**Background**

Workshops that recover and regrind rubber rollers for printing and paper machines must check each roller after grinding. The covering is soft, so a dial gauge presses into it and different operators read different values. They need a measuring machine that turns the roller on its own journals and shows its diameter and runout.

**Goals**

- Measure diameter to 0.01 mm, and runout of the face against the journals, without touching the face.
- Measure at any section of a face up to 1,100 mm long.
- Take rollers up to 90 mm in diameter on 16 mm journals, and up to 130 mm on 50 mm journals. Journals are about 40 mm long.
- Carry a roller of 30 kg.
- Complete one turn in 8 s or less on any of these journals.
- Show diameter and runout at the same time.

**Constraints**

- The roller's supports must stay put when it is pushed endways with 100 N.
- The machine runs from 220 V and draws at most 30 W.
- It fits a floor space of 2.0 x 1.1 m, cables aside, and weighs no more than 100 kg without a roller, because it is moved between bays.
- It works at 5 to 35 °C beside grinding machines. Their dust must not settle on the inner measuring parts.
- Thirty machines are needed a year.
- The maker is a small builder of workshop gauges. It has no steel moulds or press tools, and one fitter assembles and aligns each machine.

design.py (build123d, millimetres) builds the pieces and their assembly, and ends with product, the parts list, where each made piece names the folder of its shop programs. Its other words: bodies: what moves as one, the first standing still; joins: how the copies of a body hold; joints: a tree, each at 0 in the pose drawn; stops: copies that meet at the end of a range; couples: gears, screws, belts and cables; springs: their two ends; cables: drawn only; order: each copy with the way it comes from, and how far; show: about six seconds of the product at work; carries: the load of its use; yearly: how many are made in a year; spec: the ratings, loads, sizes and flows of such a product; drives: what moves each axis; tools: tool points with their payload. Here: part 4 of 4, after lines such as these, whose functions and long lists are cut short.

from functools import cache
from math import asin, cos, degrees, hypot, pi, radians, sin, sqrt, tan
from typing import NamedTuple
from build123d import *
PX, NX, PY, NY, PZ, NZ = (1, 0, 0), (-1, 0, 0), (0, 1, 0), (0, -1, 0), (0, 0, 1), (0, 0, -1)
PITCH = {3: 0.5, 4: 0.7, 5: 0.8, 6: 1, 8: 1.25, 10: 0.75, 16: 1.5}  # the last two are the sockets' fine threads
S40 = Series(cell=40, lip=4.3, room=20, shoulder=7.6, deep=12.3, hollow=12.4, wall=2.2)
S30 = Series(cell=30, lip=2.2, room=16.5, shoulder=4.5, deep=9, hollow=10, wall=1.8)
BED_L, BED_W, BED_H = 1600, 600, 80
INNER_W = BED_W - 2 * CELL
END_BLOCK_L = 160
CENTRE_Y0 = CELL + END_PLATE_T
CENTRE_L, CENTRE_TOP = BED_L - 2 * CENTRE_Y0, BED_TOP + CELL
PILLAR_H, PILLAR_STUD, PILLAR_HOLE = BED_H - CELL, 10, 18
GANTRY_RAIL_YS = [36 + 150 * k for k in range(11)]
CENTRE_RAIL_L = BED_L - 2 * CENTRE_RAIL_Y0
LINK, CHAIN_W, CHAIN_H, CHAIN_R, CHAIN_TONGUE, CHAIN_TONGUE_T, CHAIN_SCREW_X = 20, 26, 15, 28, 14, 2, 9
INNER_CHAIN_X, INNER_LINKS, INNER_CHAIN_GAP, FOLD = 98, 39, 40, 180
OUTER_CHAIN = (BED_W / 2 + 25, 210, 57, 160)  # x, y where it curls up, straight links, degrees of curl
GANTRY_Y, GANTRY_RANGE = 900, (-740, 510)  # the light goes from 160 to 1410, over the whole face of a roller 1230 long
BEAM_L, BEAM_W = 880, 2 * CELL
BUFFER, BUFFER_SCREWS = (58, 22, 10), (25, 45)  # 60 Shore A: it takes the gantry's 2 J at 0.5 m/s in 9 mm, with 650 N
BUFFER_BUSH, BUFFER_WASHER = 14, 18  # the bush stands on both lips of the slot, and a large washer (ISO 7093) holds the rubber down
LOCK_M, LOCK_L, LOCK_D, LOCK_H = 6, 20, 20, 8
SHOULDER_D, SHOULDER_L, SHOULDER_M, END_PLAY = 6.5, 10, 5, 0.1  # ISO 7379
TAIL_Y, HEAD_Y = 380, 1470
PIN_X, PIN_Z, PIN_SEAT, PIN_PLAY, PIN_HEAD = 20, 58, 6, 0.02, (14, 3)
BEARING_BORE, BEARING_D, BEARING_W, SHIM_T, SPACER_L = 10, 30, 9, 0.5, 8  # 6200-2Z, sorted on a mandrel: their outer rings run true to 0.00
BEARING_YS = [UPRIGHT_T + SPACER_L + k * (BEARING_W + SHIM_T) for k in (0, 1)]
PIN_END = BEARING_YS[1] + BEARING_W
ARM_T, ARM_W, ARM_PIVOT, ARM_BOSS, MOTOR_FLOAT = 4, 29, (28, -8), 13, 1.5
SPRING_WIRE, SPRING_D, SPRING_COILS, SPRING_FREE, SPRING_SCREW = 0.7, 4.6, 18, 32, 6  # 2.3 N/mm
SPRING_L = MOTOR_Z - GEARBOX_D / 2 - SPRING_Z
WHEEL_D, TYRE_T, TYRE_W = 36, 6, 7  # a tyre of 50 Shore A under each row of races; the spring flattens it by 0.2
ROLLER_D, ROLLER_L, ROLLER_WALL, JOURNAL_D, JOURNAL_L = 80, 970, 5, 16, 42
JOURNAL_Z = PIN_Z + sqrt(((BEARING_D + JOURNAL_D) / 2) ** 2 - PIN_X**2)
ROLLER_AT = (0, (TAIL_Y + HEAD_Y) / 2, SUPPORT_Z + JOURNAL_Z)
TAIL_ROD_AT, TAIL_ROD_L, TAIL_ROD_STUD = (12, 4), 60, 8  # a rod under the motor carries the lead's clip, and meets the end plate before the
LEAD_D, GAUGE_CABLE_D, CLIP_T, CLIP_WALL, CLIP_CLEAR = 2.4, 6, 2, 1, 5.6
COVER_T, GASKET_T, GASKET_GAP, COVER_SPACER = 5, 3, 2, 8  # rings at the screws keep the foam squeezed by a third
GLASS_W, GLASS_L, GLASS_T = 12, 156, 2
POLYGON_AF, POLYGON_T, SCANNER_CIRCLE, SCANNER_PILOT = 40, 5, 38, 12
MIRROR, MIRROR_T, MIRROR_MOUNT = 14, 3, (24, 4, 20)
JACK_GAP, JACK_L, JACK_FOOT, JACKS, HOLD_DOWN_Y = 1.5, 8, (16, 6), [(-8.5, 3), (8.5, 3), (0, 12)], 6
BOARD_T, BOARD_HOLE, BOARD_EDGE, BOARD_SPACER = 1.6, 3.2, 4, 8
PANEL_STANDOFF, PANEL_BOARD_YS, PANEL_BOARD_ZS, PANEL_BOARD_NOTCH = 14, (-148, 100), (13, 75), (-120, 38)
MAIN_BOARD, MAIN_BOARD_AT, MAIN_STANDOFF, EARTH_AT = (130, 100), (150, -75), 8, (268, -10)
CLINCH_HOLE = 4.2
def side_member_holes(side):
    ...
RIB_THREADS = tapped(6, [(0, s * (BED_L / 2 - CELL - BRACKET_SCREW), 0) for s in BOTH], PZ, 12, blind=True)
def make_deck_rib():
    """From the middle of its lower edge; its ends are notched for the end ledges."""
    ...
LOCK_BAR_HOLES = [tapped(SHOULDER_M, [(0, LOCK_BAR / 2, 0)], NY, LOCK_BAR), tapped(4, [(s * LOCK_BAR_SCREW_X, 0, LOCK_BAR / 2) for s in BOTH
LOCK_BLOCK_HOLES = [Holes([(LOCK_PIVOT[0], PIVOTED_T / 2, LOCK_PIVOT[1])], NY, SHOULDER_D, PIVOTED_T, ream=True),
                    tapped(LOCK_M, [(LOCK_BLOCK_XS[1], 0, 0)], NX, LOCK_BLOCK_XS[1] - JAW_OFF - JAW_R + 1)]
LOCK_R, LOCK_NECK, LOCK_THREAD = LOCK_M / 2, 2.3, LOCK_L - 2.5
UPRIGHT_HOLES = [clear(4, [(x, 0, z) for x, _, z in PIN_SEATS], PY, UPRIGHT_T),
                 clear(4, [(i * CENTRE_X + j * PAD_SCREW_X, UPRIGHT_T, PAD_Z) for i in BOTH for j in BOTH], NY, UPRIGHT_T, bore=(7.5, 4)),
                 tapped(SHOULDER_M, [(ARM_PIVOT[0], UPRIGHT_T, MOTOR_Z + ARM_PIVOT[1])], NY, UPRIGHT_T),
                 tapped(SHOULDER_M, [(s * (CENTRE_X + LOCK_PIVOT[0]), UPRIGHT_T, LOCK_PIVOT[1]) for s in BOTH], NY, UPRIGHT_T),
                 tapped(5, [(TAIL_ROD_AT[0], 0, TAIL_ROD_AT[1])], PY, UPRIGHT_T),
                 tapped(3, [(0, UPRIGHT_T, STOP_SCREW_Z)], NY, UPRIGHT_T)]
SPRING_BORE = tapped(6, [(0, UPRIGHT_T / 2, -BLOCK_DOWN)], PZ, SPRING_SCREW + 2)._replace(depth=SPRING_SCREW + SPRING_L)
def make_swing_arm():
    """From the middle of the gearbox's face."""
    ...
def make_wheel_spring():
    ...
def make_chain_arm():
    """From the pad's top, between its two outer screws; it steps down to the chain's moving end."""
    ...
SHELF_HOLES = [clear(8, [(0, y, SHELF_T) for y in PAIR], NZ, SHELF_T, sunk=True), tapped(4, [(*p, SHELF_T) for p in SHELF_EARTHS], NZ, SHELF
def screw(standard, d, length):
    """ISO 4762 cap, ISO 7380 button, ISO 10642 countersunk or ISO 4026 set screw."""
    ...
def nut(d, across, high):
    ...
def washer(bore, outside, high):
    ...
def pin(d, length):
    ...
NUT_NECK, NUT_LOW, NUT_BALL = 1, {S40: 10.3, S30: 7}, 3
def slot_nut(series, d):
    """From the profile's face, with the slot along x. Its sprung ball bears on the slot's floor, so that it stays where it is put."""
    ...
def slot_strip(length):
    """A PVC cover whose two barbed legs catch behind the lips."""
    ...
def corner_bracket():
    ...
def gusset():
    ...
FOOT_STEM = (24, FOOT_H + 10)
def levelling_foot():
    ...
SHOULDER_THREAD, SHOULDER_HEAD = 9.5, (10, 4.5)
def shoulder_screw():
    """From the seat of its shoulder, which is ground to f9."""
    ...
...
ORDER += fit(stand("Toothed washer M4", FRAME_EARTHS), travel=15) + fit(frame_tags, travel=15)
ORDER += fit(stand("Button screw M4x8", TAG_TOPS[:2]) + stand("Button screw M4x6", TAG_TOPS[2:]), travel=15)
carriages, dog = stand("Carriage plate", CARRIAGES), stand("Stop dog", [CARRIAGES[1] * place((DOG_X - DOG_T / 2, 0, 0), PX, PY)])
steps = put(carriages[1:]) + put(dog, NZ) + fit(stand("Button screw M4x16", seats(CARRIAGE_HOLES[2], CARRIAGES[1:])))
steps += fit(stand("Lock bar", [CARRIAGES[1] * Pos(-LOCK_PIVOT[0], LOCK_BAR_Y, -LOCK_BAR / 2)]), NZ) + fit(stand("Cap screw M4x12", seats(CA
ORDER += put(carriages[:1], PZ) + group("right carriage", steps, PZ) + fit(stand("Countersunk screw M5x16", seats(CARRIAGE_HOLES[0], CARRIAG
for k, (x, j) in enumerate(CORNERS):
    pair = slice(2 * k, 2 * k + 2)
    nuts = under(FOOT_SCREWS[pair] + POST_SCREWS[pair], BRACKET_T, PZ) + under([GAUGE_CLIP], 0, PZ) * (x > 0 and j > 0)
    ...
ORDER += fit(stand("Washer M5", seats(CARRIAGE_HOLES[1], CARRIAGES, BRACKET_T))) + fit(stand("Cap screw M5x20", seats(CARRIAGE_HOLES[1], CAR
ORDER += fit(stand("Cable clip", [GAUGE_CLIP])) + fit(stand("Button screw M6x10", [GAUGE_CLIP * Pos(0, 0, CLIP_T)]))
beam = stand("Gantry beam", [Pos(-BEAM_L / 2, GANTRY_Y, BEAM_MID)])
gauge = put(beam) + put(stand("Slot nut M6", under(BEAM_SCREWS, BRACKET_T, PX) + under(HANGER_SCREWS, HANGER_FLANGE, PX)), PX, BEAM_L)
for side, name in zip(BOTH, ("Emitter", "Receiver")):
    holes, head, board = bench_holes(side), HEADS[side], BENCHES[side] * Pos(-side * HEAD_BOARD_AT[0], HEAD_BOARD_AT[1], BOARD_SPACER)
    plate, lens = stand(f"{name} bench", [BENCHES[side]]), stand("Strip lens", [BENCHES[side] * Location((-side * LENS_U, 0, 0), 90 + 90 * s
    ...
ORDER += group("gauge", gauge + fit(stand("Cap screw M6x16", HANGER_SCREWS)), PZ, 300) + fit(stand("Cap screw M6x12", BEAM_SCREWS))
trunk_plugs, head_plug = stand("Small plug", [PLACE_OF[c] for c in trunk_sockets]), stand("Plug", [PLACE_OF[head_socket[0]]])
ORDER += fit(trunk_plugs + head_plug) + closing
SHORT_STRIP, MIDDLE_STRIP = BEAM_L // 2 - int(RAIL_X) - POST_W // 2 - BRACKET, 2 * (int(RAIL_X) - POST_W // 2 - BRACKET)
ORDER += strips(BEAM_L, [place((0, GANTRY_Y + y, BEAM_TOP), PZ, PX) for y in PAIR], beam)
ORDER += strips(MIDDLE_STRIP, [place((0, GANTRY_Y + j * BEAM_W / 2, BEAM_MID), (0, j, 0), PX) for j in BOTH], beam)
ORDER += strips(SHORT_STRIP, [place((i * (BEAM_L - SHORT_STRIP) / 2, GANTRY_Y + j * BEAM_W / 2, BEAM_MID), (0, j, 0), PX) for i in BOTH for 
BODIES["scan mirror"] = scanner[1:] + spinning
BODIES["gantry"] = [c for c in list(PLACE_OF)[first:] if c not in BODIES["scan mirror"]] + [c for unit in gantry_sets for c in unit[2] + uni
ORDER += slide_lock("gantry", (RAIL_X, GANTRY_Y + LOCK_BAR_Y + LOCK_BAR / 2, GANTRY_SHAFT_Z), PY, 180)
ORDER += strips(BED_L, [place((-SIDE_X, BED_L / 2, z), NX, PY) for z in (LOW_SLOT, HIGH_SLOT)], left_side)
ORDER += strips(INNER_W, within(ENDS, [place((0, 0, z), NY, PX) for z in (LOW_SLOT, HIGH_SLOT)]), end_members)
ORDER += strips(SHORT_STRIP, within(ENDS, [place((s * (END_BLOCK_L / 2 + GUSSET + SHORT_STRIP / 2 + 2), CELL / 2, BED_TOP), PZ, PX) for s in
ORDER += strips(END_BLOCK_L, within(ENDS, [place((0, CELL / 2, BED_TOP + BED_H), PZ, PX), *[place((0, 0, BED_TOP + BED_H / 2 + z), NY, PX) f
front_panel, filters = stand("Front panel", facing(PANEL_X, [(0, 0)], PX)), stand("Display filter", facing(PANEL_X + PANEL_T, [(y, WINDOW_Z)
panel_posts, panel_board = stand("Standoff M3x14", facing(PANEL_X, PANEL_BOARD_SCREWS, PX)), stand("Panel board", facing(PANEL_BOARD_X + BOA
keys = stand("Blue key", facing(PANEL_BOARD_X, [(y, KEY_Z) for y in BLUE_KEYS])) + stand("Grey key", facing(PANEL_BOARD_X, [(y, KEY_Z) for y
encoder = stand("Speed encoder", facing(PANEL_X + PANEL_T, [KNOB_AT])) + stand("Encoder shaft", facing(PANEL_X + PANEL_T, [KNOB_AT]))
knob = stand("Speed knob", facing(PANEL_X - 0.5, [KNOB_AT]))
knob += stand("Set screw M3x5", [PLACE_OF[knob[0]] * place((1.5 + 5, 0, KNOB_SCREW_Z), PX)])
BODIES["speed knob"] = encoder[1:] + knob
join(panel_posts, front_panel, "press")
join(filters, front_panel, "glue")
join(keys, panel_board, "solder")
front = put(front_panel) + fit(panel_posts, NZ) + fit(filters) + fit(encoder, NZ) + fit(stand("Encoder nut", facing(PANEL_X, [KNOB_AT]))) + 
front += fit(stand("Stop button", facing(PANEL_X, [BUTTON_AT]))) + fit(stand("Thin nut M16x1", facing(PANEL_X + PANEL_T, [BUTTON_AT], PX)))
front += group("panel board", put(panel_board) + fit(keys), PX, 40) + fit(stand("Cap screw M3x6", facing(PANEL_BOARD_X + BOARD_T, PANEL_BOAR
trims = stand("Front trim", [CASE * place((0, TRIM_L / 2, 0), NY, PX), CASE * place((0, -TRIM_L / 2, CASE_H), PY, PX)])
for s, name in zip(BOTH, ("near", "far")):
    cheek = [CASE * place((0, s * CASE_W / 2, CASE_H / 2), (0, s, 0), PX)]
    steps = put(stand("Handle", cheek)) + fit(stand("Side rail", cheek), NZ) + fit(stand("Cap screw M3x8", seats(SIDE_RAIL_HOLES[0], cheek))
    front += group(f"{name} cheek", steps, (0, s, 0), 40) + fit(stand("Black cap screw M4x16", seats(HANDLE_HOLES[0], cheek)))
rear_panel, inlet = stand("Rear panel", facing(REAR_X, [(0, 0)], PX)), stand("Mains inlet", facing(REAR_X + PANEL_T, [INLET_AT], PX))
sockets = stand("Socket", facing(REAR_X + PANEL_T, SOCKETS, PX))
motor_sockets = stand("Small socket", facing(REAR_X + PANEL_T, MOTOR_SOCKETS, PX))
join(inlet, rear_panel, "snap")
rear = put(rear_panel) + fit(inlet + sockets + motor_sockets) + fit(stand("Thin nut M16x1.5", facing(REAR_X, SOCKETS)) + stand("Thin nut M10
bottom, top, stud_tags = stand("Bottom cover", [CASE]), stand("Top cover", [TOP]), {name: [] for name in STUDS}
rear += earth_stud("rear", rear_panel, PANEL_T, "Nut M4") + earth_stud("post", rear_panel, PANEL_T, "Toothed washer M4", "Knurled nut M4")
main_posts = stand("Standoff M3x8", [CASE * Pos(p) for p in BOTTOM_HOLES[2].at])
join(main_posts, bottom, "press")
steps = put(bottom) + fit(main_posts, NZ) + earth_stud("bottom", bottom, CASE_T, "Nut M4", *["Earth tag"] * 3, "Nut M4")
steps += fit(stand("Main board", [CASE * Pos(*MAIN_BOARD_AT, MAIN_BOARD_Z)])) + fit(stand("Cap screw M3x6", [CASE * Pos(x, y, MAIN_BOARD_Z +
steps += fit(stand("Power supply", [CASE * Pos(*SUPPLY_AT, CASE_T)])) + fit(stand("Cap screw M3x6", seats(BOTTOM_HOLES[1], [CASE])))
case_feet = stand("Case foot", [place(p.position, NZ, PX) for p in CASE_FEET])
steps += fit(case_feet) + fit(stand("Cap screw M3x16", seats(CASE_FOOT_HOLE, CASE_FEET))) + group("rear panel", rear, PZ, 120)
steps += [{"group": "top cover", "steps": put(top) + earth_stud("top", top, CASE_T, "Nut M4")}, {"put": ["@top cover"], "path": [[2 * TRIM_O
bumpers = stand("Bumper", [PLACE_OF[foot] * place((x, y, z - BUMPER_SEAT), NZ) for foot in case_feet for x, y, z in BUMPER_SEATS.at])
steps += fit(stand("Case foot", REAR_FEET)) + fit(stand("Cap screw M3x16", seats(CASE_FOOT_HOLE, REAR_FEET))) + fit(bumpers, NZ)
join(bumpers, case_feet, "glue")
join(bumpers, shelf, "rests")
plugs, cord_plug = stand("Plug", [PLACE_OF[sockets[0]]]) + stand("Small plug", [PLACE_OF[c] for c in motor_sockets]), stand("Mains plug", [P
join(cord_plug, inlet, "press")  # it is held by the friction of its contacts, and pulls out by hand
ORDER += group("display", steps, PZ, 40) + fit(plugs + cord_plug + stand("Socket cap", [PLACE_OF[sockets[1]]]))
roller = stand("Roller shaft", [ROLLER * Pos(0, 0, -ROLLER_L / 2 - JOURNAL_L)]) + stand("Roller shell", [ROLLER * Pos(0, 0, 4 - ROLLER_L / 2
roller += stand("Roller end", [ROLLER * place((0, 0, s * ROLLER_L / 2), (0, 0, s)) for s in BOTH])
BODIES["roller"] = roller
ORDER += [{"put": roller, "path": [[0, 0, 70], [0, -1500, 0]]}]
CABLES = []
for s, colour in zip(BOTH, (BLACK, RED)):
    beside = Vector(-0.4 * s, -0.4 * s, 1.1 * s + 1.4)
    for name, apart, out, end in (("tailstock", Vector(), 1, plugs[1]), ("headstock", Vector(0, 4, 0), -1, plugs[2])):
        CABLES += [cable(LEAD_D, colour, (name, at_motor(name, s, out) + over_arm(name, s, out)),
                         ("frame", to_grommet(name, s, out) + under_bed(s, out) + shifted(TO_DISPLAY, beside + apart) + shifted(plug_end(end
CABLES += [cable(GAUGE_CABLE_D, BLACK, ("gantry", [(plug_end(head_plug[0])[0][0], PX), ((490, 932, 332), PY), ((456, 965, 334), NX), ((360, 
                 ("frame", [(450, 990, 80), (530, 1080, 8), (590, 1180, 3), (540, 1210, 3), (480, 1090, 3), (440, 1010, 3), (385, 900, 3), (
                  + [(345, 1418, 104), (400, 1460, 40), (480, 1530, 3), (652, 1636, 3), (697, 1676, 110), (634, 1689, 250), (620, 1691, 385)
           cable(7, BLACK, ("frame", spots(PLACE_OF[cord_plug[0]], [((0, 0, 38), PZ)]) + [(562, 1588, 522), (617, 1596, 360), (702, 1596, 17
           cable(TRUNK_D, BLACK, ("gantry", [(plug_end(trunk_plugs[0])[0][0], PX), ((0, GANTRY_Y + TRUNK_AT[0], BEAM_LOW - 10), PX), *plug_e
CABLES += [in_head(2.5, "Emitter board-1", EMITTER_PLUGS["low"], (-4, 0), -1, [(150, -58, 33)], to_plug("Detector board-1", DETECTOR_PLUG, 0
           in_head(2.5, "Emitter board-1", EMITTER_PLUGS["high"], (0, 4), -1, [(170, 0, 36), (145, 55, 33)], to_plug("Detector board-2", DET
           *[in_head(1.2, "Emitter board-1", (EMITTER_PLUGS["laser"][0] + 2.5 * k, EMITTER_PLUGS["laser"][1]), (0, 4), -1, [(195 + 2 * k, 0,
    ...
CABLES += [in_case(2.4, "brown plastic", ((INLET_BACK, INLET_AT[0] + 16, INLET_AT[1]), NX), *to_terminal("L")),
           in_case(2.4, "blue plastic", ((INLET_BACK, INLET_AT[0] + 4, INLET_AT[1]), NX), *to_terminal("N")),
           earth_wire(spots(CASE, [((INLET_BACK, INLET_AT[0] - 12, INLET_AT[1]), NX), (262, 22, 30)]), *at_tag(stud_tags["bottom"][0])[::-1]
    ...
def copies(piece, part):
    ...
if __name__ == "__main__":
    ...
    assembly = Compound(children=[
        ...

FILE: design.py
        *copies("Swing arm", make_swing_arm()),  # Swing arm
        *copies("Wheel spring", make_wheel_spring()),  # Wheel spring
        *copies("Chain arm", make_chain_arm()),  # Chain arm
        *copies("Deck rib", make_deck_rib()),  # Deck rib
        *copies("Cap screw M3x6", screw(4762, 3, 6)),  # Cap screw M3x6
        *copies("Cap screw M3x8", screw(4762, 3, 8)),  # Cap screw M3x8
        *copies("Cap screw M3x12", screw(4762, 3, 12)),  # Cap screw M3x12
        *copies("Cap screw M3x16", screw(4762, 3, 16)),  # Cap screw M3x16
        *copies("Cap screw M4x12", screw(4762, 4, 12)),  # Cap screw M4x12
        *copies("Cap screw M4x16", screw(4762, 4, 16)),  # Cap screw M4x16
        *copies("Cap screw M5x10", screw(4762, 5, 10)),  # Cap screw M5x10
        *copies("Cap screw M5x16", screw(4762, 5, 16)),  # Cap screw M5x16
        *copies("Cap screw M5x20", screw(4762, 5, 20)),  # Cap screw M5x20
        *copies("Cap screw M6x12", screw(4762, 6, 12)),  # Cap screw M6x12
        *copies("Cap screw M6x16", screw(4762, 6, 16)),  # Cap screw M6x16
        *copies("Cap screw M6x50", screw(4762, 6, 50)),  # Cap screw M6x50
        *copies("Cap screw M8x20", screw(4762, 8, 20)),  # Cap screw M8x20
        *copies("Cap screw M8x25", screw(4762, 8, 25)),  # Cap screw M8x25
        *copies("Black cap screw M4x16", screw(4762, 4, 16)),  # Black cap screw M4x16
        *copies("Button screw M4x6", screw(7380, 4, 6)),  # Button screw M4x6
        *copies("Button screw M4x8", screw(7380, 4, 8)),  # Button screw M4x8
        *copies("Button screw M4x16", screw(7380, 4, 16)),  # Button screw M4x16
        *copies("Button screw M5x12", screw(7380, 5, 12)),  # Button screw M5x12
        *copies("Button screw M6x10", screw(7380, 6, 10)),  # Button screw M6x10
        *copies("Button screw M6x20", screw(7380, 6, 20)),  # Button screw M6x20
        *copies("Button screw M8x45", screw(7380, 8, 45)),  # Button screw M8x45
        *copies("Countersunk screw M3x16", screw(10642, 3, 16)),  # Countersunk screw M3x16
        *copies("Countersunk screw M5x16", screw(10642, 5, 16)),  # Countersunk screw M5x16
        *copies("Countersunk screw M8x25", screw(10642, 8, 25)),  # Countersunk screw M8x25
        *copies("Set screw M3x5", screw(4026, 3, 5)),  # Set screw M3x5
        *copies("Jack screw", screw(4026, 3, JACK_L)),  # Jack screw
        *copies("Spring screw, thread lock", screw(4026, 6, SPRING_SCREW)),  # Spring screw, thread lock
        *copies("Shoulder screw", shoulder_screw()),  # Shoulder screw
        *copies("Motor screw, thread lock", screw(10642, 3, 10)),  # Motor screw, thread lock
        *copies("Scanner screw, thread lock", screw(4762, 3, 6)),  # Scanner screw, thread lock
        *copies("Wheel set screw, thread lock", screw(4026, 4, 8)),  # Wheel set screw, thread lock
        *copies("Nut M3", nut(3, 5.5, 2.4)),  # Nut M3
        *copies("Lock nut M4", lock_nut()),  # Lock nut M4
        *copies("Bumper", bumper()),  # Bumper
        *copies("Nut M4", nut(4, 7, 3.2)),  # Nut M4
        *copies("Nut M8", nut(8, 13, 6.8)),  # Nut M8
        *copies("Knurled nut M4", knurled_nut()),  # Knurled nut M4
        *copies("Thin nut M10x0.75", nut(10, 16, 5)),  # Thin nut M10x0.75
        *copies("Thin nut M16x1", nut(16, 24, 8)),  # Thin nut M16x1
        *copies("Thin nut M16x1.5", nut(16, 24, 8)),  # Thin nut M16x1.5
        *copies("Washer M5", washer(5.3, 10, 1)),  # Washer M5
        *copies("Washer M6", washer(6.4, BUFFER_WASHER, 1.6)),  # Washer M6
        *copies("Washer M8", washer(8.4, 16, 1.6)),  # Washer M8
        *copies("Standoff M3x8", washer(3, CLINCH_HOLE, MAIN_STANDOFF)),  # Standoff M3x8
        *copies("Standoff M3x14", washer(3, CLINCH_HOLE, PANEL_STANDOFF)),  # Standoff M3x14
        *copies("Earth stud", pin(4, 12)),  # Earth stud
        *copies("Bearing inner ring", washer(BEARING_BORE, 16.4, BEARING_W)),  # Bearing inner ring
        *copies("Bearing outer ring", washer(16.5, BEARING_D, BEARING_W)),  # Bearing outer ring

        *copies("Slot nut M6", slot_nut(S40, 6)),  # Slot nut M6
        *copies("Slot nut M8", slot_nut(S40, 8)),  # Slot nut M8
        *copies("Post nut M6", slot_nut(S30, 6)),  # Post nut M6
        *copies("Slot strip 1600", slot_strip(BED_L)),  # Slot strip 1600
        *copies("Slot strip 1504", slot_strip(CENTRE_L)),  # Slot strip 1504
        *copies("Slot strip 880", slot_strip(BEAM_L)),  # Slot strip 880
        *copies("Slot strip 520", slot_strip(INNER_W)),  # Slot strip 520
        *copies("Slot strip 430", slot_strip(MIDDLE_STRIP)),  # Slot strip 430
        *copies("Slot strip 160", slot_strip(END_BLOCK_L)),  # Slot strip 160
        *copies("Slot strip 95", slot_strip(SHORT_STRIP)),  # Slot strip 95
        *copies("Corner bracket", corner_bracket()),  # Corner bracket
        *copies("Gusset", gusset()),  # Gusset
        *copies("Foot", levelling_foot()),  # Foot
        *copies("Buffer bush", washer(6.4, BUFFER_BUSH, BUFFER[2])),  # Buffer bush
        *copies("Pillar", hexagon_spacer(8, 13, PILLAR_H, PILLAR_STUD)),  # Pillar
        *copies("Tail rod", hexagon_spacer(5, 8, TAIL_ROD_L, TAIL_ROD_STUD)),  # Tail rod
        *copies("Lead clip", cable_clip(2 * LEAD_D, 5)),  # Lead clip
        *copies("Chain clip", cable_clip(2 * LEAD_D, 3)),  # Chain clip
        *copies("Cable clip", cable_clip(GAUGE_CABLE_D, 6)),  # Cable clip
        *copies("Grommet", grommet()),  # Grommet
        *copies("Spring pin 3x10", spring_pin(3, 10)),  # Spring pin 3x10
        *copies("Cover spacer", washer(4.3, COVER_SPACER, GASKET_GAP)),  # Cover spacer
        *copies("Toothed washer M4", washer(4.3, 8, TOOTHED_T)),  # Toothed washer M4
        *copies("Gantry rail", rail_support(BED_L, GANTRY_RAIL_YS)),  # Gantry rail
        *copies("Centre rail", rail_support(CENTRE_RAIL_L, CENTRE_RAIL_HOLES)),  # Centre rail
        *copies("Gantry shaft", rail_shaft(BED_L, GANTRY_RAIL_YS)),  # Gantry shaft
        *copies("Centre shaft", rail_shaft(CENTRE_RAIL_L, CENTRE_RAIL_HOLES)),  # Centre shaft
        *copies("Bearing block", bearing_block()),  # Bearing block
        *copies("Ball bushing", ball_bushing()),  # Ball bushing
        *copies("Inner drag chain", drag_chain(*SUPPORT_CHAINS["tailstock"], brackets=1)),  # Inner drag chain
        *copies("Headstock drag chain", drag_chain(*SUPPORT_CHAINS["headstock"], brackets=1)),  # Headstock drag chain
        *copies("Drag chain moving end", chain_moving_end()),  # Drag chain moving end
        *copies("Outer drag chain", drag_chain(OUTER_CHAIN[2] * LINK, OUTER_CHAIN[3])),  # Outer drag chain
        *copies("Gearbox", gearbox()),  # Gearbox
        *copies("Motor", motor_can()),  # Motor
        *copies("Gearmotor shaft", motor_shaft()),  # Gearmotor shaft
        *copies("Bearing shim", washer(10.1, 16, SHIM_T)),  # Bearing shim
        *copies("Roller shaft", roller_shaft()),  # Roller shaft
        *copies("Roller shell", roller_shell()),  # Roller shell
        *copies("Roller end", roller_end()),  # Roller end
        *copies("Strip lens", strip_lens()),  # Strip lens
        *copies("Window", slab(GLASS_W, GLASS_L, GLASS_T)),  # Window
        *copies("Fold mirror", slab(MIRROR, MIRROR, MIRROR_T)),  # Fold mirror
        *copies("Laser module", laser_module()),  # Laser module
        *copies("Scanner stator", scanner_stator()),  # Scanner stator
        *copies("Scanner rotor", scanner_rotor()),  # Scanner rotor
        *copies("Polygon mirror", polygon_mirror()),  # Polygon mirror
        *copies("Board spacer", hexagon_spacer(3, 5.5, BOARD_SPACER, 5)),  # Board spacer
        *copies("Socket", socket()),  # Socket
        *copies("Plug", plug()),  # Plug
        *copies("Small socket", small_socket()),  # Small socket
        *copies("Small plug", small_plug()),  # Small plug
        *copies("Blue key", key_switch()),  # Blue key
        *copies("Grey key", key_switch()),  # Grey key
        *copies("Speed encoder", encoder_body()),  # Speed encoder
        *copies("Encoder shaft", encoder_shaft()),  # Encoder shaft
        *copies("Encoder nut", nut(7, 10, 2)),  # Encoder nut
        *copies("Stop button", stop_button()),  # Stop button
        *copies("Mains inlet", mains_inlet()),  # Mains inlet
        *copies("Mains plug", mains_plug()),  # Mains plug
        *copies("Power supply", power_supply()),  # Power supply
        *copies("Earth tag", washer(4.3, 9, 0.8)),  # Earth tag
        *copies("Socket cap", socket_cap()),  # Socket cap
    ])


def made(folder, material, finish, **more):
    return {"folder": folder, "material": material, "finish": finish, **more}


def bought(name, finish, material, grams, *threads, **more):
    return {"bought": name, "finish": finish, "material": material, "grams": grams, **({"threads": list(threads)} if threads else {}), **more}


def thread(male, d, pitch, z0, z1):
    return {"male": male, "d": d, "pitch": pitch, "from": [0, 0, z0], "to": [0, 0, z1]}


def threads_of(*groups):
    return [{"male": False, "d": holes.tap, "pitch": PITCH[holes.tap], "from": list(p), "to": list(Vector(p) + Vector(holes.way) * holes.thread)} for holes in groups for p in holes.at]


PLATE, SHEET = "aluminium 6061-T6", "aluminium 5052-H32"
BLUE, TEAL, WHITE, BLACKENED = "#35657f paint", "#0f8c9e paint", "#d8dde0 paint", "#1b1b1d anodised aluminium"
SBR16 = "supported shaft rail SBR16 with open ball blocks SBR16UU"
GEARMOTOR = "geared DC motor 32 mm, brushed, 24 V 5 W with suppression capacitor, 369:1, 13 rpm, 1 N m"
SCANNER_MOTOR = "brushless scanner motor 24 V 4 W, 4500 rpm, with Hall encoder, speed lock and preloaded bearings"
ENCODER = "rotary encoder EC11 with detents, 5 V"
RACE = "ball bearing 6200-2Z, 10 x 30 x 9, ISO 492 class P4, selected for outer ring runout under 0.002"
SUPPORT_CHAIN = f"drag chain 11 x 18, R28, {INNER_LINKS} links, with end brackets"
WORKPIECE = "roller 80 x 970 with 16 mm journals, the customer's workpiece"

PIECES = {
    "Left side member": made("left_side_member", "aluminium 6063-T6", "aluminium"),
    "Right side member": made("right_side_member", "aluminium 6063-T6", "aluminium", threads=threads_of(side_member_holes(1)[2])),
    "Cross member": made("cross_member", "aluminium 6063-T6", "aluminium"),
    "End block": made("end_block", "aluminium 6063-T6", "aluminium"),
    "Centre beam": made("centre_beam", "aluminium 6063-T6", "aluminium"),
    "Gantry post": made("gantry_post", "aluminium 6063-T6", "aluminium"),
    "Gantry beam": made("gantry_beam", "aluminium 6063-T6", "aluminium"),
    "Display post": made("display_post", "aluminium 6063-T6", "aluminium"),
    "Deck bracket": made("deck_bracket", "aluminium 6063-T6", "aluminium"),
    "Deck": made("deck", SHEET, "#c3ced6 aluminium"),
    "Near end plate": made("near_end_plate", PLATE, BLACKENED),
    "Far end plate": made("far_end_plate", PLATE, BLACKENED),
    "Chain tray": made("chain_tray", SHEET, "aluminium"),
    "Carriage plate": made("carriage_plate", PLATE, "aluminium"),
    "Stop dog": made("stop_dog", PLATE, "aluminium"),
    "Lock block": made("lock_block", PLATE, "aluminium", threads=threads_of(LOCK_BLOCK_HOLES[1])),
    "Lock screw": made("lock_screw", "brass C360", "brass", threads=[thread(True, LOCK_M, PITCH[LOCK_M], 0, LOCK_THREAD)]),
    "Upright plate": made("upright_plate", PLATE, "aluminium", threads=threads_of(*UPRIGHT_HOLES[2:], SPRING_BORE)),
    "Pad": made("pad", PLATE, "aluminium"),
    "Bearing pin": made("bearing_pin", "stainless steel 303", "stainless steel"),
    "Bearing spacer": made("bearing_spacer", "stainless steel 303", "stainless steel"),
    "Wheel hub": made("wheel_hub", PLATE, "aluminium"),
    "Wheel tyre": made("wheel_tyre", "rubber NBR", "black rubber"),
    "Axial stop": made("axial_stop", "acetal (POM)", "black plastic"),
    "Emitter housing": made("emitter_housing", "aluminium A356", BLUE, inside="black paint"),
    "Receiver housing": made("receiver_housing", "aluminium A356", BLUE, inside="black paint"),
    "Head cover": made("head_cover", SHEET, BLUE),
    "Head gasket": made("head_gasket", "foam", "black foam"),
    "Hood": made("hood", PLATE, BLUE),
    "Left head angle": made("left_head_angle", PLATE, BLACKENED),
    "Right head angle": made("right_head_angle", PLATE, BLACKENED),
    "Emitter bench": made("emitter_bench", PLATE, BLACKENED),
    "Receiver bench": made("receiver_bench", PLATE, BLACKENED),
    "Lens clamp": made("lens_clamp", PLATE, "aluminium"),
    "Lens pad": made("lens_pad", "rubber NBR", "black rubber"),
    "Laser mount": made("laser_mount", PLATE, "aluminium"),
    "Mirror mount": made("mirror_mount", PLATE, "aluminium"),
    "Detector mount": made("detector_mount", PLATE, "aluminium"),
    "Emitter board": made("emitter_board", "FR4", "green plastic"),
    "Receiver board": made("receiver_board", "FR4", "green plastic"),
    "Detector board": made("detector_board", "FR4", "green plastic"),
    "Main board": made("main_board", "FR4", "green plastic"),
    "Panel board": made("panel_board", "FR4", "green plastic"),
    "Shelf": made("shelf", PLATE, "aluminium", threads=threads_of(SHELF_HOLES[1])),
    "Handle": made("handle", PLATE, TEAL),
    "Side rail": made("side_rail", PLATE, TEAL),
    "Front trim": made("front_trim", "aluminium 6063-T6", TEAL),
    "Front panel": made("front_panel", SHEET, "#c4c8c6 paint"),
    "Rear panel": made("rear_panel", SHEET, WHITE),
    "Display filter": made("display_filter", "acrylic", "#a01822 plastic"),
    "Top cover": made("top_cover", SHEET, WHITE),
    "Bottom cover": made("bottom_cover", SHEET, WHITE),
    "Case foot": made("case_foot", "PA12", "#b4b9bd plastic"),
    "Speed knob": made("speed_knob", "brass C360", "brass"),
    "Post spacer": made("post_spacer", PLATE, "aluminium"),
    "Deck end bracket": made("deck_end_bracket", "aluminium 6063-T6", "aluminium"),
    "Buffer": made("buffer", "rubber NR", "black rubber"),
    "Lock bar": made("lock_bar", PLATE, "aluminium", threads=threads_of(*LOCK_BAR_HOLES)),
    "Rest pin": made("rest_pin", "brass C360", "brass"),
    "Swing arm": made("swing_arm", PLATE, "aluminium"),
    "Wheel spring": made("wheel_spring", "spring steel", "steel"),
    "Chain arm": made("chain_arm", SHEET, BLACKENED),
    "Deck rib": made("deck_rib", PLATE, "aluminium", threads=threads_of(RIB_THREADS)),
    "Cap screw M3x6": {"bought": "ISO4762 M3x6", "finish": "zinc steel"},
    "Cap screw M3x8": {"bought": "ISO4762 M3x8", "finish": "zinc steel"},
    "Cap screw M3x12": {"bought": "ISO4762 M3x12", "finish": "zinc steel"},
    "Cap screw M3x16": {"bought": "ISO4762 M3x16", "finish": "zinc steel"},
    "Cap screw M4x12": {"bought": "ISO4762 M4x12", "finish": "zinc steel"},
    "Cap screw M4x16": {"bought": "ISO4762 M4x16", "finish": "zinc steel"},
    "Cap screw M5x10": {"bought": "ISO4762 M5x10", "finish": "zinc steel"},
    "Cap screw M5x16": {"bought": "ISO4762 M5x16", "finish": "zinc steel"},
    "Cap screw M5x20": {"bought": "ISO4762 M5x20", "finish": "zinc steel"},
    "Cap screw M6x12": {"bought": "ISO4762 M6x12", "finish": "zinc steel"},
    "Cap screw M6x16": {"bought": "ISO4762 M6x16", "finish": "zinc steel"},
    "Cap screw M6x50": {"bought": "ISO4762 M6x50", "finish": "zinc steel"},
    "Cap screw M8x20": {"bought": "ISO4762 M8x20", "finish": "zinc steel"},
    "Cap screw M8x25": {"bought": "ISO4762 M8x25", "finish": "zinc steel"},
    "Black cap screw M4x16": {"bought": "ISO4762 M4x16", "finish": "blackened steel"},
    "Button screw M4x6": {"bought": "ISO7380 M4x6", "finish": "zinc steel"},
    "Button screw M4x8": {"bought": "ISO7380 M4x8", "finish": "zinc steel"},
    "Button screw M4x16": {"bought": "ISO7380 M4x16", "finish": "zinc steel"},
    "Button screw M5x12": {"bought": "ISO7380 M5x12", "finish": "zinc steel"},
    "Button screw M6x10": {"bought": "ISO7380 M6x10", "finish": "zinc steel"},
    "Button screw M6x20": {"bought": "ISO7380 M6x20", "finish": "zinc steel"},
    "Button screw M8x45": {"bought": "ISO7380 M8x45", "finish": "zinc steel"},
    "Countersunk screw M3x16": {"bought": "ISO10642 M3x16", "finish": "zinc steel"},
    "Countersunk screw M5x16": {"bought": "ISO10642 M5x16", "finish": "zinc steel"},
    "Countersunk screw M8x25": {"bought": "ISO10642 M8x25", "finish": "zinc steel"},
    "Set screw M3x5": {"bought": "ISO4026 M3x5", "finish": "zinc steel"},
    "Jack screw": {"bought": "ISO4026 M3x8", "finish": "zinc steel"},
    "Spring screw, thread lock": {"bought": "ISO4026 M6x6", "finish": "zinc steel"},
    "Shoulder screw": bought("shoulder screw ISO 7379 6.5 x 10, M5, with locking patch", "blackened steel", "steel", 6.5, thread(True, SHOULDER_M, PITCH[SHOULDER_M], 0, -SHOULDER_THREAD)),
    "Motor screw, thread lock": {"bought": "ISO10642 M3x10", "finish": "zinc steel"},
    "Scanner screw, thread lock": {"bought": "ISO4762 M3x6", "finish": "zinc steel"},
    "Wheel set screw, thread lock": {"bought": "ISO4026 M4x8", "finish": "zinc steel"},
    "Nut M3": {"bought": "ISO4032 M3"},
    "Lock nut M4": {"bought": "ISO10511 M4"},
    "Bumper": {"bought": "FOOT 8x2"},
    "Nut M4": {"bought": "ISO4032 M4"},
    "Nut M8": {"bought": "ISO4032 M8"},
    "Knurled nut M4": {"bought": "DIN466 M4"},
    "Thin nut M10x0.75": {"bought": "ISO4035 M10x0.75"},
    "Thin nut M16x1": {"bought": "ISO4035 M16x1"},
    "Thin nut M16x1.5": {"bought": "ISO4035 M16x1.5"},
    "Washer M5": {"bought": "ISO7089 M5"},
    "Washer M6": bought("large washer ISO 7093 6.4 x 18 x 1.6", "zinc steel", "steel", 2.8),
    "Washer M8": {"bought": "ISO7089 M8"},
    "Standoff M3x8": {"bought": "STANDOFF M3x8"},
    "Standoff M3x14": {"bought": "STANDOFF M3x14"},
    "Earth stud": {"bought": "STUD M4x12"},
    "Bearing inner ring": bought(RACE, "steel", "bearing steel 100Cr6", 9),
    "Bearing outer ring": bought(RACE, "steel", "bearing steel 100Cr6", 23),
    "Slot nut M6": bought("slot 8 nut M6 with spring ball, for 40 mm profiles", "zinc steel", "steel", 11, thread(False, 6, 1, -NUT_NECK, -NUT_LOW[S40])),
    "Slot nut M8": bought("slot 8 nut M8 with spring ball, for 40 mm profiles", "zinc steel", "steel", 11, thread(False, 8, 1.25, -NUT_NECK, -NUT_LOW[S40])),
    "Post nut M6": bought("slot 8 nut M6 with spring ball, for 30 mm profiles", "zinc steel", "steel", 7, thread(False, 6, 1, -NUT_NECK, -NUT_LOW[S30])),
    "Slot strip 1600": bought("slot 8 cover strip, 1600 long", "black plastic", "PVC", 37, flexible=True),
    "Slot strip 1504": bought("slot 8 cover strip, 1504 long", "black plastic", "PVC", 35, flexible=True),
    "Slot strip 880": bought("slot 8 cover strip, 880 long", "black plastic", "PVC", 20, flexible=True),
    "Slot strip 520": bought("slot 8 cover strip, 520 long", "black plastic", "PVC", 12, flexible=True),
    "Slot strip 430": bought("slot 8 cover strip, 430 long", "black plastic", "PVC", 10, flexible=True),
    "Slot strip 160": bought("slot 8 cover strip, 160 long", "black plastic", "PVC", 4, flexible=True),
    "Slot strip 95": bought("slot 8 cover strip, 95 long", "black plastic", "PVC", 2, flexible=True),
    "Corner bracket": bought("die-cast corner bracket 35 x 35 x 28", "aluminium", "aluminium A380", 24),
    "Gusset": bought("die-cast gusset 80 x 80 x 40", "#b5b8b6 aluminium", "aluminium A380", 170),
    "Foot": bought("levelling foot 60, steel stem M8", "black plastic", "PA6", 70, thread(True, 8, 1.25, FOOT_STEM[0], FOOT_STEM[1])),
    "Buffer bush": bought("spacer sleeve 6.4 x 14 x 10", "zinc steel", "steel", 9.6),
    "Pillar": bought("hexagon spacer M8 x 40, male and female", "zinc steel", "steel", 43, thread(True, 8, 1.25, 0, -PILLAR_STUD), thread(False, 8, 1.25, PILLAR_H, PILLAR_H - 16)),
    "Tail rod": bought("hexagon spacer M5 x 60, male and female", "zinc steel", "steel", 26, thread(True, 5, 0.8, 0, -TAIL_ROD_STUD), thread(False, 5, 0.8, TAIL_ROD_L, TAIL_ROD_L - 10)),
    "Lead clip": bought("cable clamp, P-clip 4.8 for M5", "black plastic", "PA6", 0.5),
    "Chain clip": bought("cable clamp, P-clip 4.8 for M3", "black plastic", "PA6", 0.3),
    "Cable clip": bought("cable clamp, P-clip 6 for M6", "black plastic", "PA6", 0.7),
    "Grommet": bought("rubber grommet 12 x 16, for 3 mm sheet", "black rubber", "rubber NBR", 1.1),
    "Spring pin 3x10": bought("spring pin ISO 8752 3 x 10", "blackened steel", "spring steel", 0.3),
    "Cover spacer": bought("spacer ring 4.3 x 8 x 2", "aluminium", "aluminium", 0.2),
    "Toothed washer M4": bought("serrated lock washer DIN 6798 A 4.3", "zinc steel", "spring steel", 0.15),
    "Gantry rail": bought(SBR16, "aluminium", "aluminium 6063-T6", 1400),
    "Centre rail": bought(SBR16, "aluminium", "aluminium 6063-T6", 1280),
    "Gantry shaft": bought(SBR16, "chrome", "hardened shaft steel", 2520),
    "Centre shaft": bought(SBR16, "chrome", "hardened shaft steel", 2300),
    "Bearing block": bought(SBR16, "aluminium", "aluminium 6063-T6", 100, *threads_of(BLOCK_THREADS)),
    "Ball bushing": bought(SBR16, "black rubber", "bearing steel 100Cr6", 55),
    "Inner drag chain": bought(SUPPORT_CHAIN, "black plastic", "PA6-GF30", 165),
    "Headstock drag chain": bought(SUPPORT_CHAIN, "black plastic", "PA6-GF30", 165),
    "Drag chain moving end": bought(SUPPORT_CHAIN, "black plastic", "PA6-GF30", 4, *threads_of(CHAIN_END_THREADS)),
    "Outer drag chain": bought("drag chain 11 x 18, R28, 61 links, with end brackets", "black plastic", "PA6-GF30", 260),
    "Gearbox": bought(GEARMOTOR, "blackened steel", "steel", 180, *threads_of(GEARBOX_THREADS)),
    "Motor": bought(GEARMOTOR, "zinc steel", "steel", 75),
    "Gearmotor shaft": bought(GEARMOTOR, "steel", "steel", 7),
    "Bearing shim": bought("shim ring DIN 988 10 x 16 x 0.5", "steel", "steel", 0.5),
    "Roller shaft": bought(WORKPIECE, "steel", "steel", 1660, prop=True),
    "Roller shell": bought(WORKPIECE, "chrome", "stainless steel 304", 8950, prop=True),
    "Roller end": bought(WORKPIECE, "black plastic", "PA6-GF30", 90, prop=True),
    "Strip lens": bought("aspheric plano-convex strip lens 170 x 24, f 200, coated", "clear", "glass", 400),
    "Window": bought("coated glass window 156 x 12 x 2", "clear", "glass", 9),
    "Fold mirror": bought("front-surface mirror 14 x 14 x 3", "chrome", "glass", 1.5),
    "Laser module": bought("laser diode 650 nm 2 mW with monitor diode, in focusable collimator 12 x 35 with potential-free barrel, beam 2", "brass", "brass", 18),  # the diode's can lies at 5 V, and is insulated from the barrel
    "Scanner stator": bought(SCANNER_MOTOR, "zinc steel", "steel", 40),
    "Scanner rotor": bought(SCANNER_MOTOR, "blackened steel", "steel", 18, thread(True, 4, 0.7, POLYGON_LOW + POLYGON_T - 1, ROTOR_END)),
    "Polygon mirror": bought("polygon mirror, 8 facets, 40 across flats, diamond-cut and balanced", "chrome", "aluminium", 18),
    "Board spacer": bought("hexagon spacer M3 x 8, male and female", "brass", "brass", 1.6, thread(True, 3, 0.5, 0, -5), thread(False, 3, 0.5, BOARD_SPACER, 2)),
    "Socket": bought("M12 panel socket, keyed, 30 V 2 A, M16 x 1.5", "nickel", "brass", 22, thread(True, 16, 1.5, 0, -12), thread(True, 12, 1, 5, 14)),
    "Plug": bought("M12 cable plug, keyed, 30 V 2 A", "black plastic", "PA6", 20, thread(False, 12, 1, 6, 14)),
    "Small socket": bought("M8 panel socket, keyed, 30 V 3 A, M10 x 0.75", "nickel", "brass", 8, thread(True, 10, PITCH[10], 0, -SMALL_SOCKET_L), thread(True, 8, 1, 3.5, 11)),
    "Small plug": bought("M8 cable plug, keyed, 30 V 3 A", "black plastic", "PA6", 6, thread(False, 8, 1, 4.5, 11)),
    "Blue key": bought("tactile switch 12 x 12 with blue cap", "#2c7fa8 plastic", "ABS", 2),
    "Grey key": bought("tactile switch 12 x 12 with grey cap", "#9aa09f plastic", "ABS", 2),
    "Speed encoder": bought(ENCODER, "zinc steel", "steel", 5, thread(True, 7, 0.75, 0, 5)),
    "Encoder shaft": bought(ENCODER, "aluminium", "aluminium", 1.2),
    "Encoder nut": bought("panel nut M7 x 0.75", "zinc steel", "steel", 0.7, thread(False, 7, 0.75, 0, 2)),
    "Stop button": bought("latching stop button 16 mm, normally closed, 30 V 5 A", "#8c1c22 plastic", "PC", 14, thread(True, 16, 1, 0, -14)),
    "Mains inlet": bought("IEC 60320 C14 inlet with two-pole switch and fuse T1 A, 250 V", "black plastic", "PA6-GF30 V0", 25),
    "Mains plug": bought("mains cord, three cores, with IEC 60320 C13 plug, 250 V 10 A", "black plastic", "PVC", 35),
    "Power supply": bought("enclosed power supply 220 V to 24 V 35 W", "aluminium", "aluminium", 230, *threads_of(SUPPLY_THREADS)),
    "Earth tag": bought("crimped ring terminal M4", "tin", "brass", 0.35),
    "Socket cap": bought("M12 dust cap", "black plastic", "PA6", 1.4, thread(False, 12, 1, 6, 14)),
}

LOOSEN, LOCK_OUT, ROLLER_LIFT = 360, 360 * LOCK_L / PITCH[LOCK_M], 250
BACK_STOP = CENTRE_Y0 + TAIL_ROD_L + CLIP_T + 1 + 5  # a support's plate, when the screw of its tail rod meets the end plate
ARM_SWING = round(degrees(MOTOR_FLOAT / hypot(*ARM_PIVOT)), 2)  # until the gearbox meets the plate
LOCK_SWING, LOCK_WAYS = 3.7, {"gantry": -1, "tailstock": 1, "headstock": -1}  # a lock block, until its loosened screw meets the shaft
SUPPORT_TRAVEL = HEAD_Y - TAIL_Y - 2 * (PIN_END + PIN_HEAD[1])  # until the supports' pins meet
SLIDES = {"gantry": GANTRY_RANGE, "tailstock": (BACK_STOP - TAIL_Y, SUPPORT_TRAVEL), "headstock": (-SUPPORT_TRAVEL, BED_L - BACK_STOP - HEAD_Y)}
SHAFTS = {"gantry": gantry_sets[1][1][0], "tailstock": centre_sets[1][1][0], "headstock": centre_sets[1][1][0]}

def hinge(name, on, copy, **more):
    return {"name": name, "type": "hinge", "on": on, "moves": name, "at": list(PLACE_OF[copy].position), "axis": list(along(PLACE_OF[copy], PZ)), **more}


JOINTS = [{"name": name, "type": "slide", "on": "frame", "moves": name, "at": list(PLACE_OF[locks[name][0]].position), "axis": list(PY), "range": list(SLIDES[name]),
           "after": {f"{name} lock": LOOSEN}, "holds_by": [locks[name][0], SHAFTS[name]]} for name in SLIDES]
for name in SLIDES:
    JOINTS += [hinge(f"{name} lock block", name, lock_pivots[name][0], range=sorted([0, LOCK_SWING * LOCK_WAYS[name]]), after={f"{name} lock": LOOSEN}, holds_by=[locks[name][0], SHAFTS[name]]),
               hinge(f"{name} lock", f"{name} lock block", locks[name][0], type="screw", pitch=PITCH[LOCK_M], range=[0, LOCK_OUT], comes_out=True)]
JOINTS += [{"name": "roller", "type": "turn-slide", "on": "frame", "moves": "roller", "at": list(ROLLER_AT), "axis": list(PZ), "about": list(PY), "range": {"slide": [0, ROLLER_LIFT]}, "loose": True,
            "after": {"gantry lock": LOOSEN, "gantry": GANTRY_RANGE[0]}},
           hinge("scan mirror", "gantry", scanner[1]), hinge("speed knob", "frame", encoder[1])]
COUPLES, SPRINGS = [], []
for name in SUPPORTS:
    JOINTS += [hinge(f"{name} arm", name, arm_pivots[name][0], range=[-ARM_SWING, 0]), hinge(f"{name} wheel", f"{name} arm", motors[name][2])]
    JOINTS += [hinge(f"{name} race {n}", name, race) for n, race in enumerate(races[name], 1)]
    COUPLES += [{"follows": f"{name} race {n}", "drive": f"{name} wheel", "between": [race, wheels[name][(n - 1) % 2]], "friction": True} for n, race in enumerate(races[name], 1)]
    low, high = (list((PLACE_OF[springs[name][0]] * Pos(0, 0, z)).position) for z in (0, SPRING_L))
    SPRINGS += [{"copy": springs[name][0], "from": [name, low], "to": [f"{name} arm", high]}]
ROLLER_RATIO = WHEEL_D / JOURNAL_D

STOPS = [{"joint": "gantry", "at": end, "between": [dog[0], stop]} for end, stop in zip(GANTRY_RANGE, buffers)]
for k, name in enumerate(SUPPORTS):
    back, forward = SLIDES[name][::1 - 2 * k]
    STOPS += [{"joint": name, "at": back, "between": [back_stops[name][0], end_plates[k]]}, {"joint": name, "at": forward, "between": ["Bearing pin-1", "Bearing pin-4"]},
              {"joint": f"{name} arm", "at": -ARM_SWING, "between": [motors[name][0], uprights[name][0]]}]
ROLLER_KG, WHEEL_SPEED = 30, 78  # the heaviest roller; degrees a second, at which the roller turns 29 rpm


def measuring(seconds, since, **more):
    turned = WHEEL_SPEED * (since + seconds)
    return {"move": {"tailstock wheel": turned, "headstock wheel": -turned, "roller.turn": ROLLER_RATIO * turned, "scan mirror": 12 * turned, **more}, "seconds": seconds}


product = {
    "name": "Laser roller diameter and runout measuring machine",
    "yearly": 30,
    "pieces": PIECES,
    "bodies": BODIES,
    "joins": JOINS,
    "joints": JOINTS,
    "couples": COUPLES,
    "stops": STOPS,
    "springs": SPRINGS,
    "drives": [*[{"joint": f"{name} wheel", "by": motors[name][1:], "rated": 1.0, "peak": 1.0, "speed": WHEEL_SPEED, "brake": False} for name in SUPPORTS],
               {"joint": "scan mirror", "by": scanner, "rated": 0.005, "peak": 0.012, "speed": 27000, "brake": False}],
    "tools": [{"on": f"Upright plate-{k}", "at": list((frame * Pos(0, BEARING_YS[1], JOURNAL_Z)).position), "payload_kg": ROLLER_KG / 2} for k, frame in enumerate(SUPPORTS.values(), 1)],
    "carries": [{"on": races["tailstock"] + races["headstock"], "newtons": 10 * ROLLER_KG}],
    # 220 V, 0.15 A: cord, inlet with switch and fuse, two cores to the power supply; the earth goes first to the bottom cover's stud,
    #   and from there to the power supply, the top cover's stud and the rear panel's; a post on that panel leads on to the shelf and the bed.
    # 24 V, 1.5 A: power supply to the main board's fuse, and on through the stop button, which latches open and so cuts all three drives and the laser; the display stays lit.
    # 24 V for the heads, 0.3 A: from the stop button by the gauge cable to the receiver board, and by the plugged trunk under the beam to the emitter board.
    # 24 V for the motors, 0.2 A each: from the stop button; a MOSFET on the main board pulses them and holds the two to 0.4 A in all, over a red and a black lead
    #   from a small socket each, through each support's drag chain. They have no brake and no encoder: the gauge reads for longer than one turn.
    #   Both are wired alike, red to the plus tag; the main board's plug alone reverses the headstock's.
    # 5 V, 1 A: a step-down module on the main board (panel board with its digits and keys) and on each head board (laser 35 mA at most, detectors 15 mA each).
    # 3.3 V, 0.1 A: regulator on the main board, for the processor, its memory, the RS-422 receiver, the RS-485 port and the speed knob.
    # The scanner takes 24 V, 0.17 A and a 600 Hz reference from the emitter board; without its lock signal the laser is off, and once it comes the light rises softly.
    # The two timing detectors go to the emitter board and the main detector to the receiver board, whose line driver sends both signals to the display.
    "cables": CABLES,
    "order": ORDER,
    "show": [{"move": {"roller.slide": 25, **{f"{name} lock": LOOSEN for name in SLIDES}}, "seconds": 0.5},
             {"move": {"tailstock": -200, "headstock": 12}, "seconds": 0.7}, {"move": {"tailstock": 0, "headstock": 0}, "seconds": 0.7},
             {"move": {"roller.slide": 0, "tailstock lock": 0, "headstock lock": 0, "speed knob": -90}, "seconds": 0.5}, {"light": True, "seconds": 0.2},
             measuring(1, 0, gantry=GANTRY_RANGE[1] - 10), measuring(1.9, 1, gantry=-450), measuring(0.8, 2.9, gantry=0)],
    "spec": {"grams": 86000,
             "volts": 220, "watts": 30,
             "loads": [{"on": beam[0], "newtons": 30, "way": list(PY)}, {"on": "Upright plate-1", "newtons": 100, "way": list(NY)}],
             "work": [{"drive": "gantry", "by": "hand", "out": "gantry", "travel": 1100, "newtons": 20}]},
}
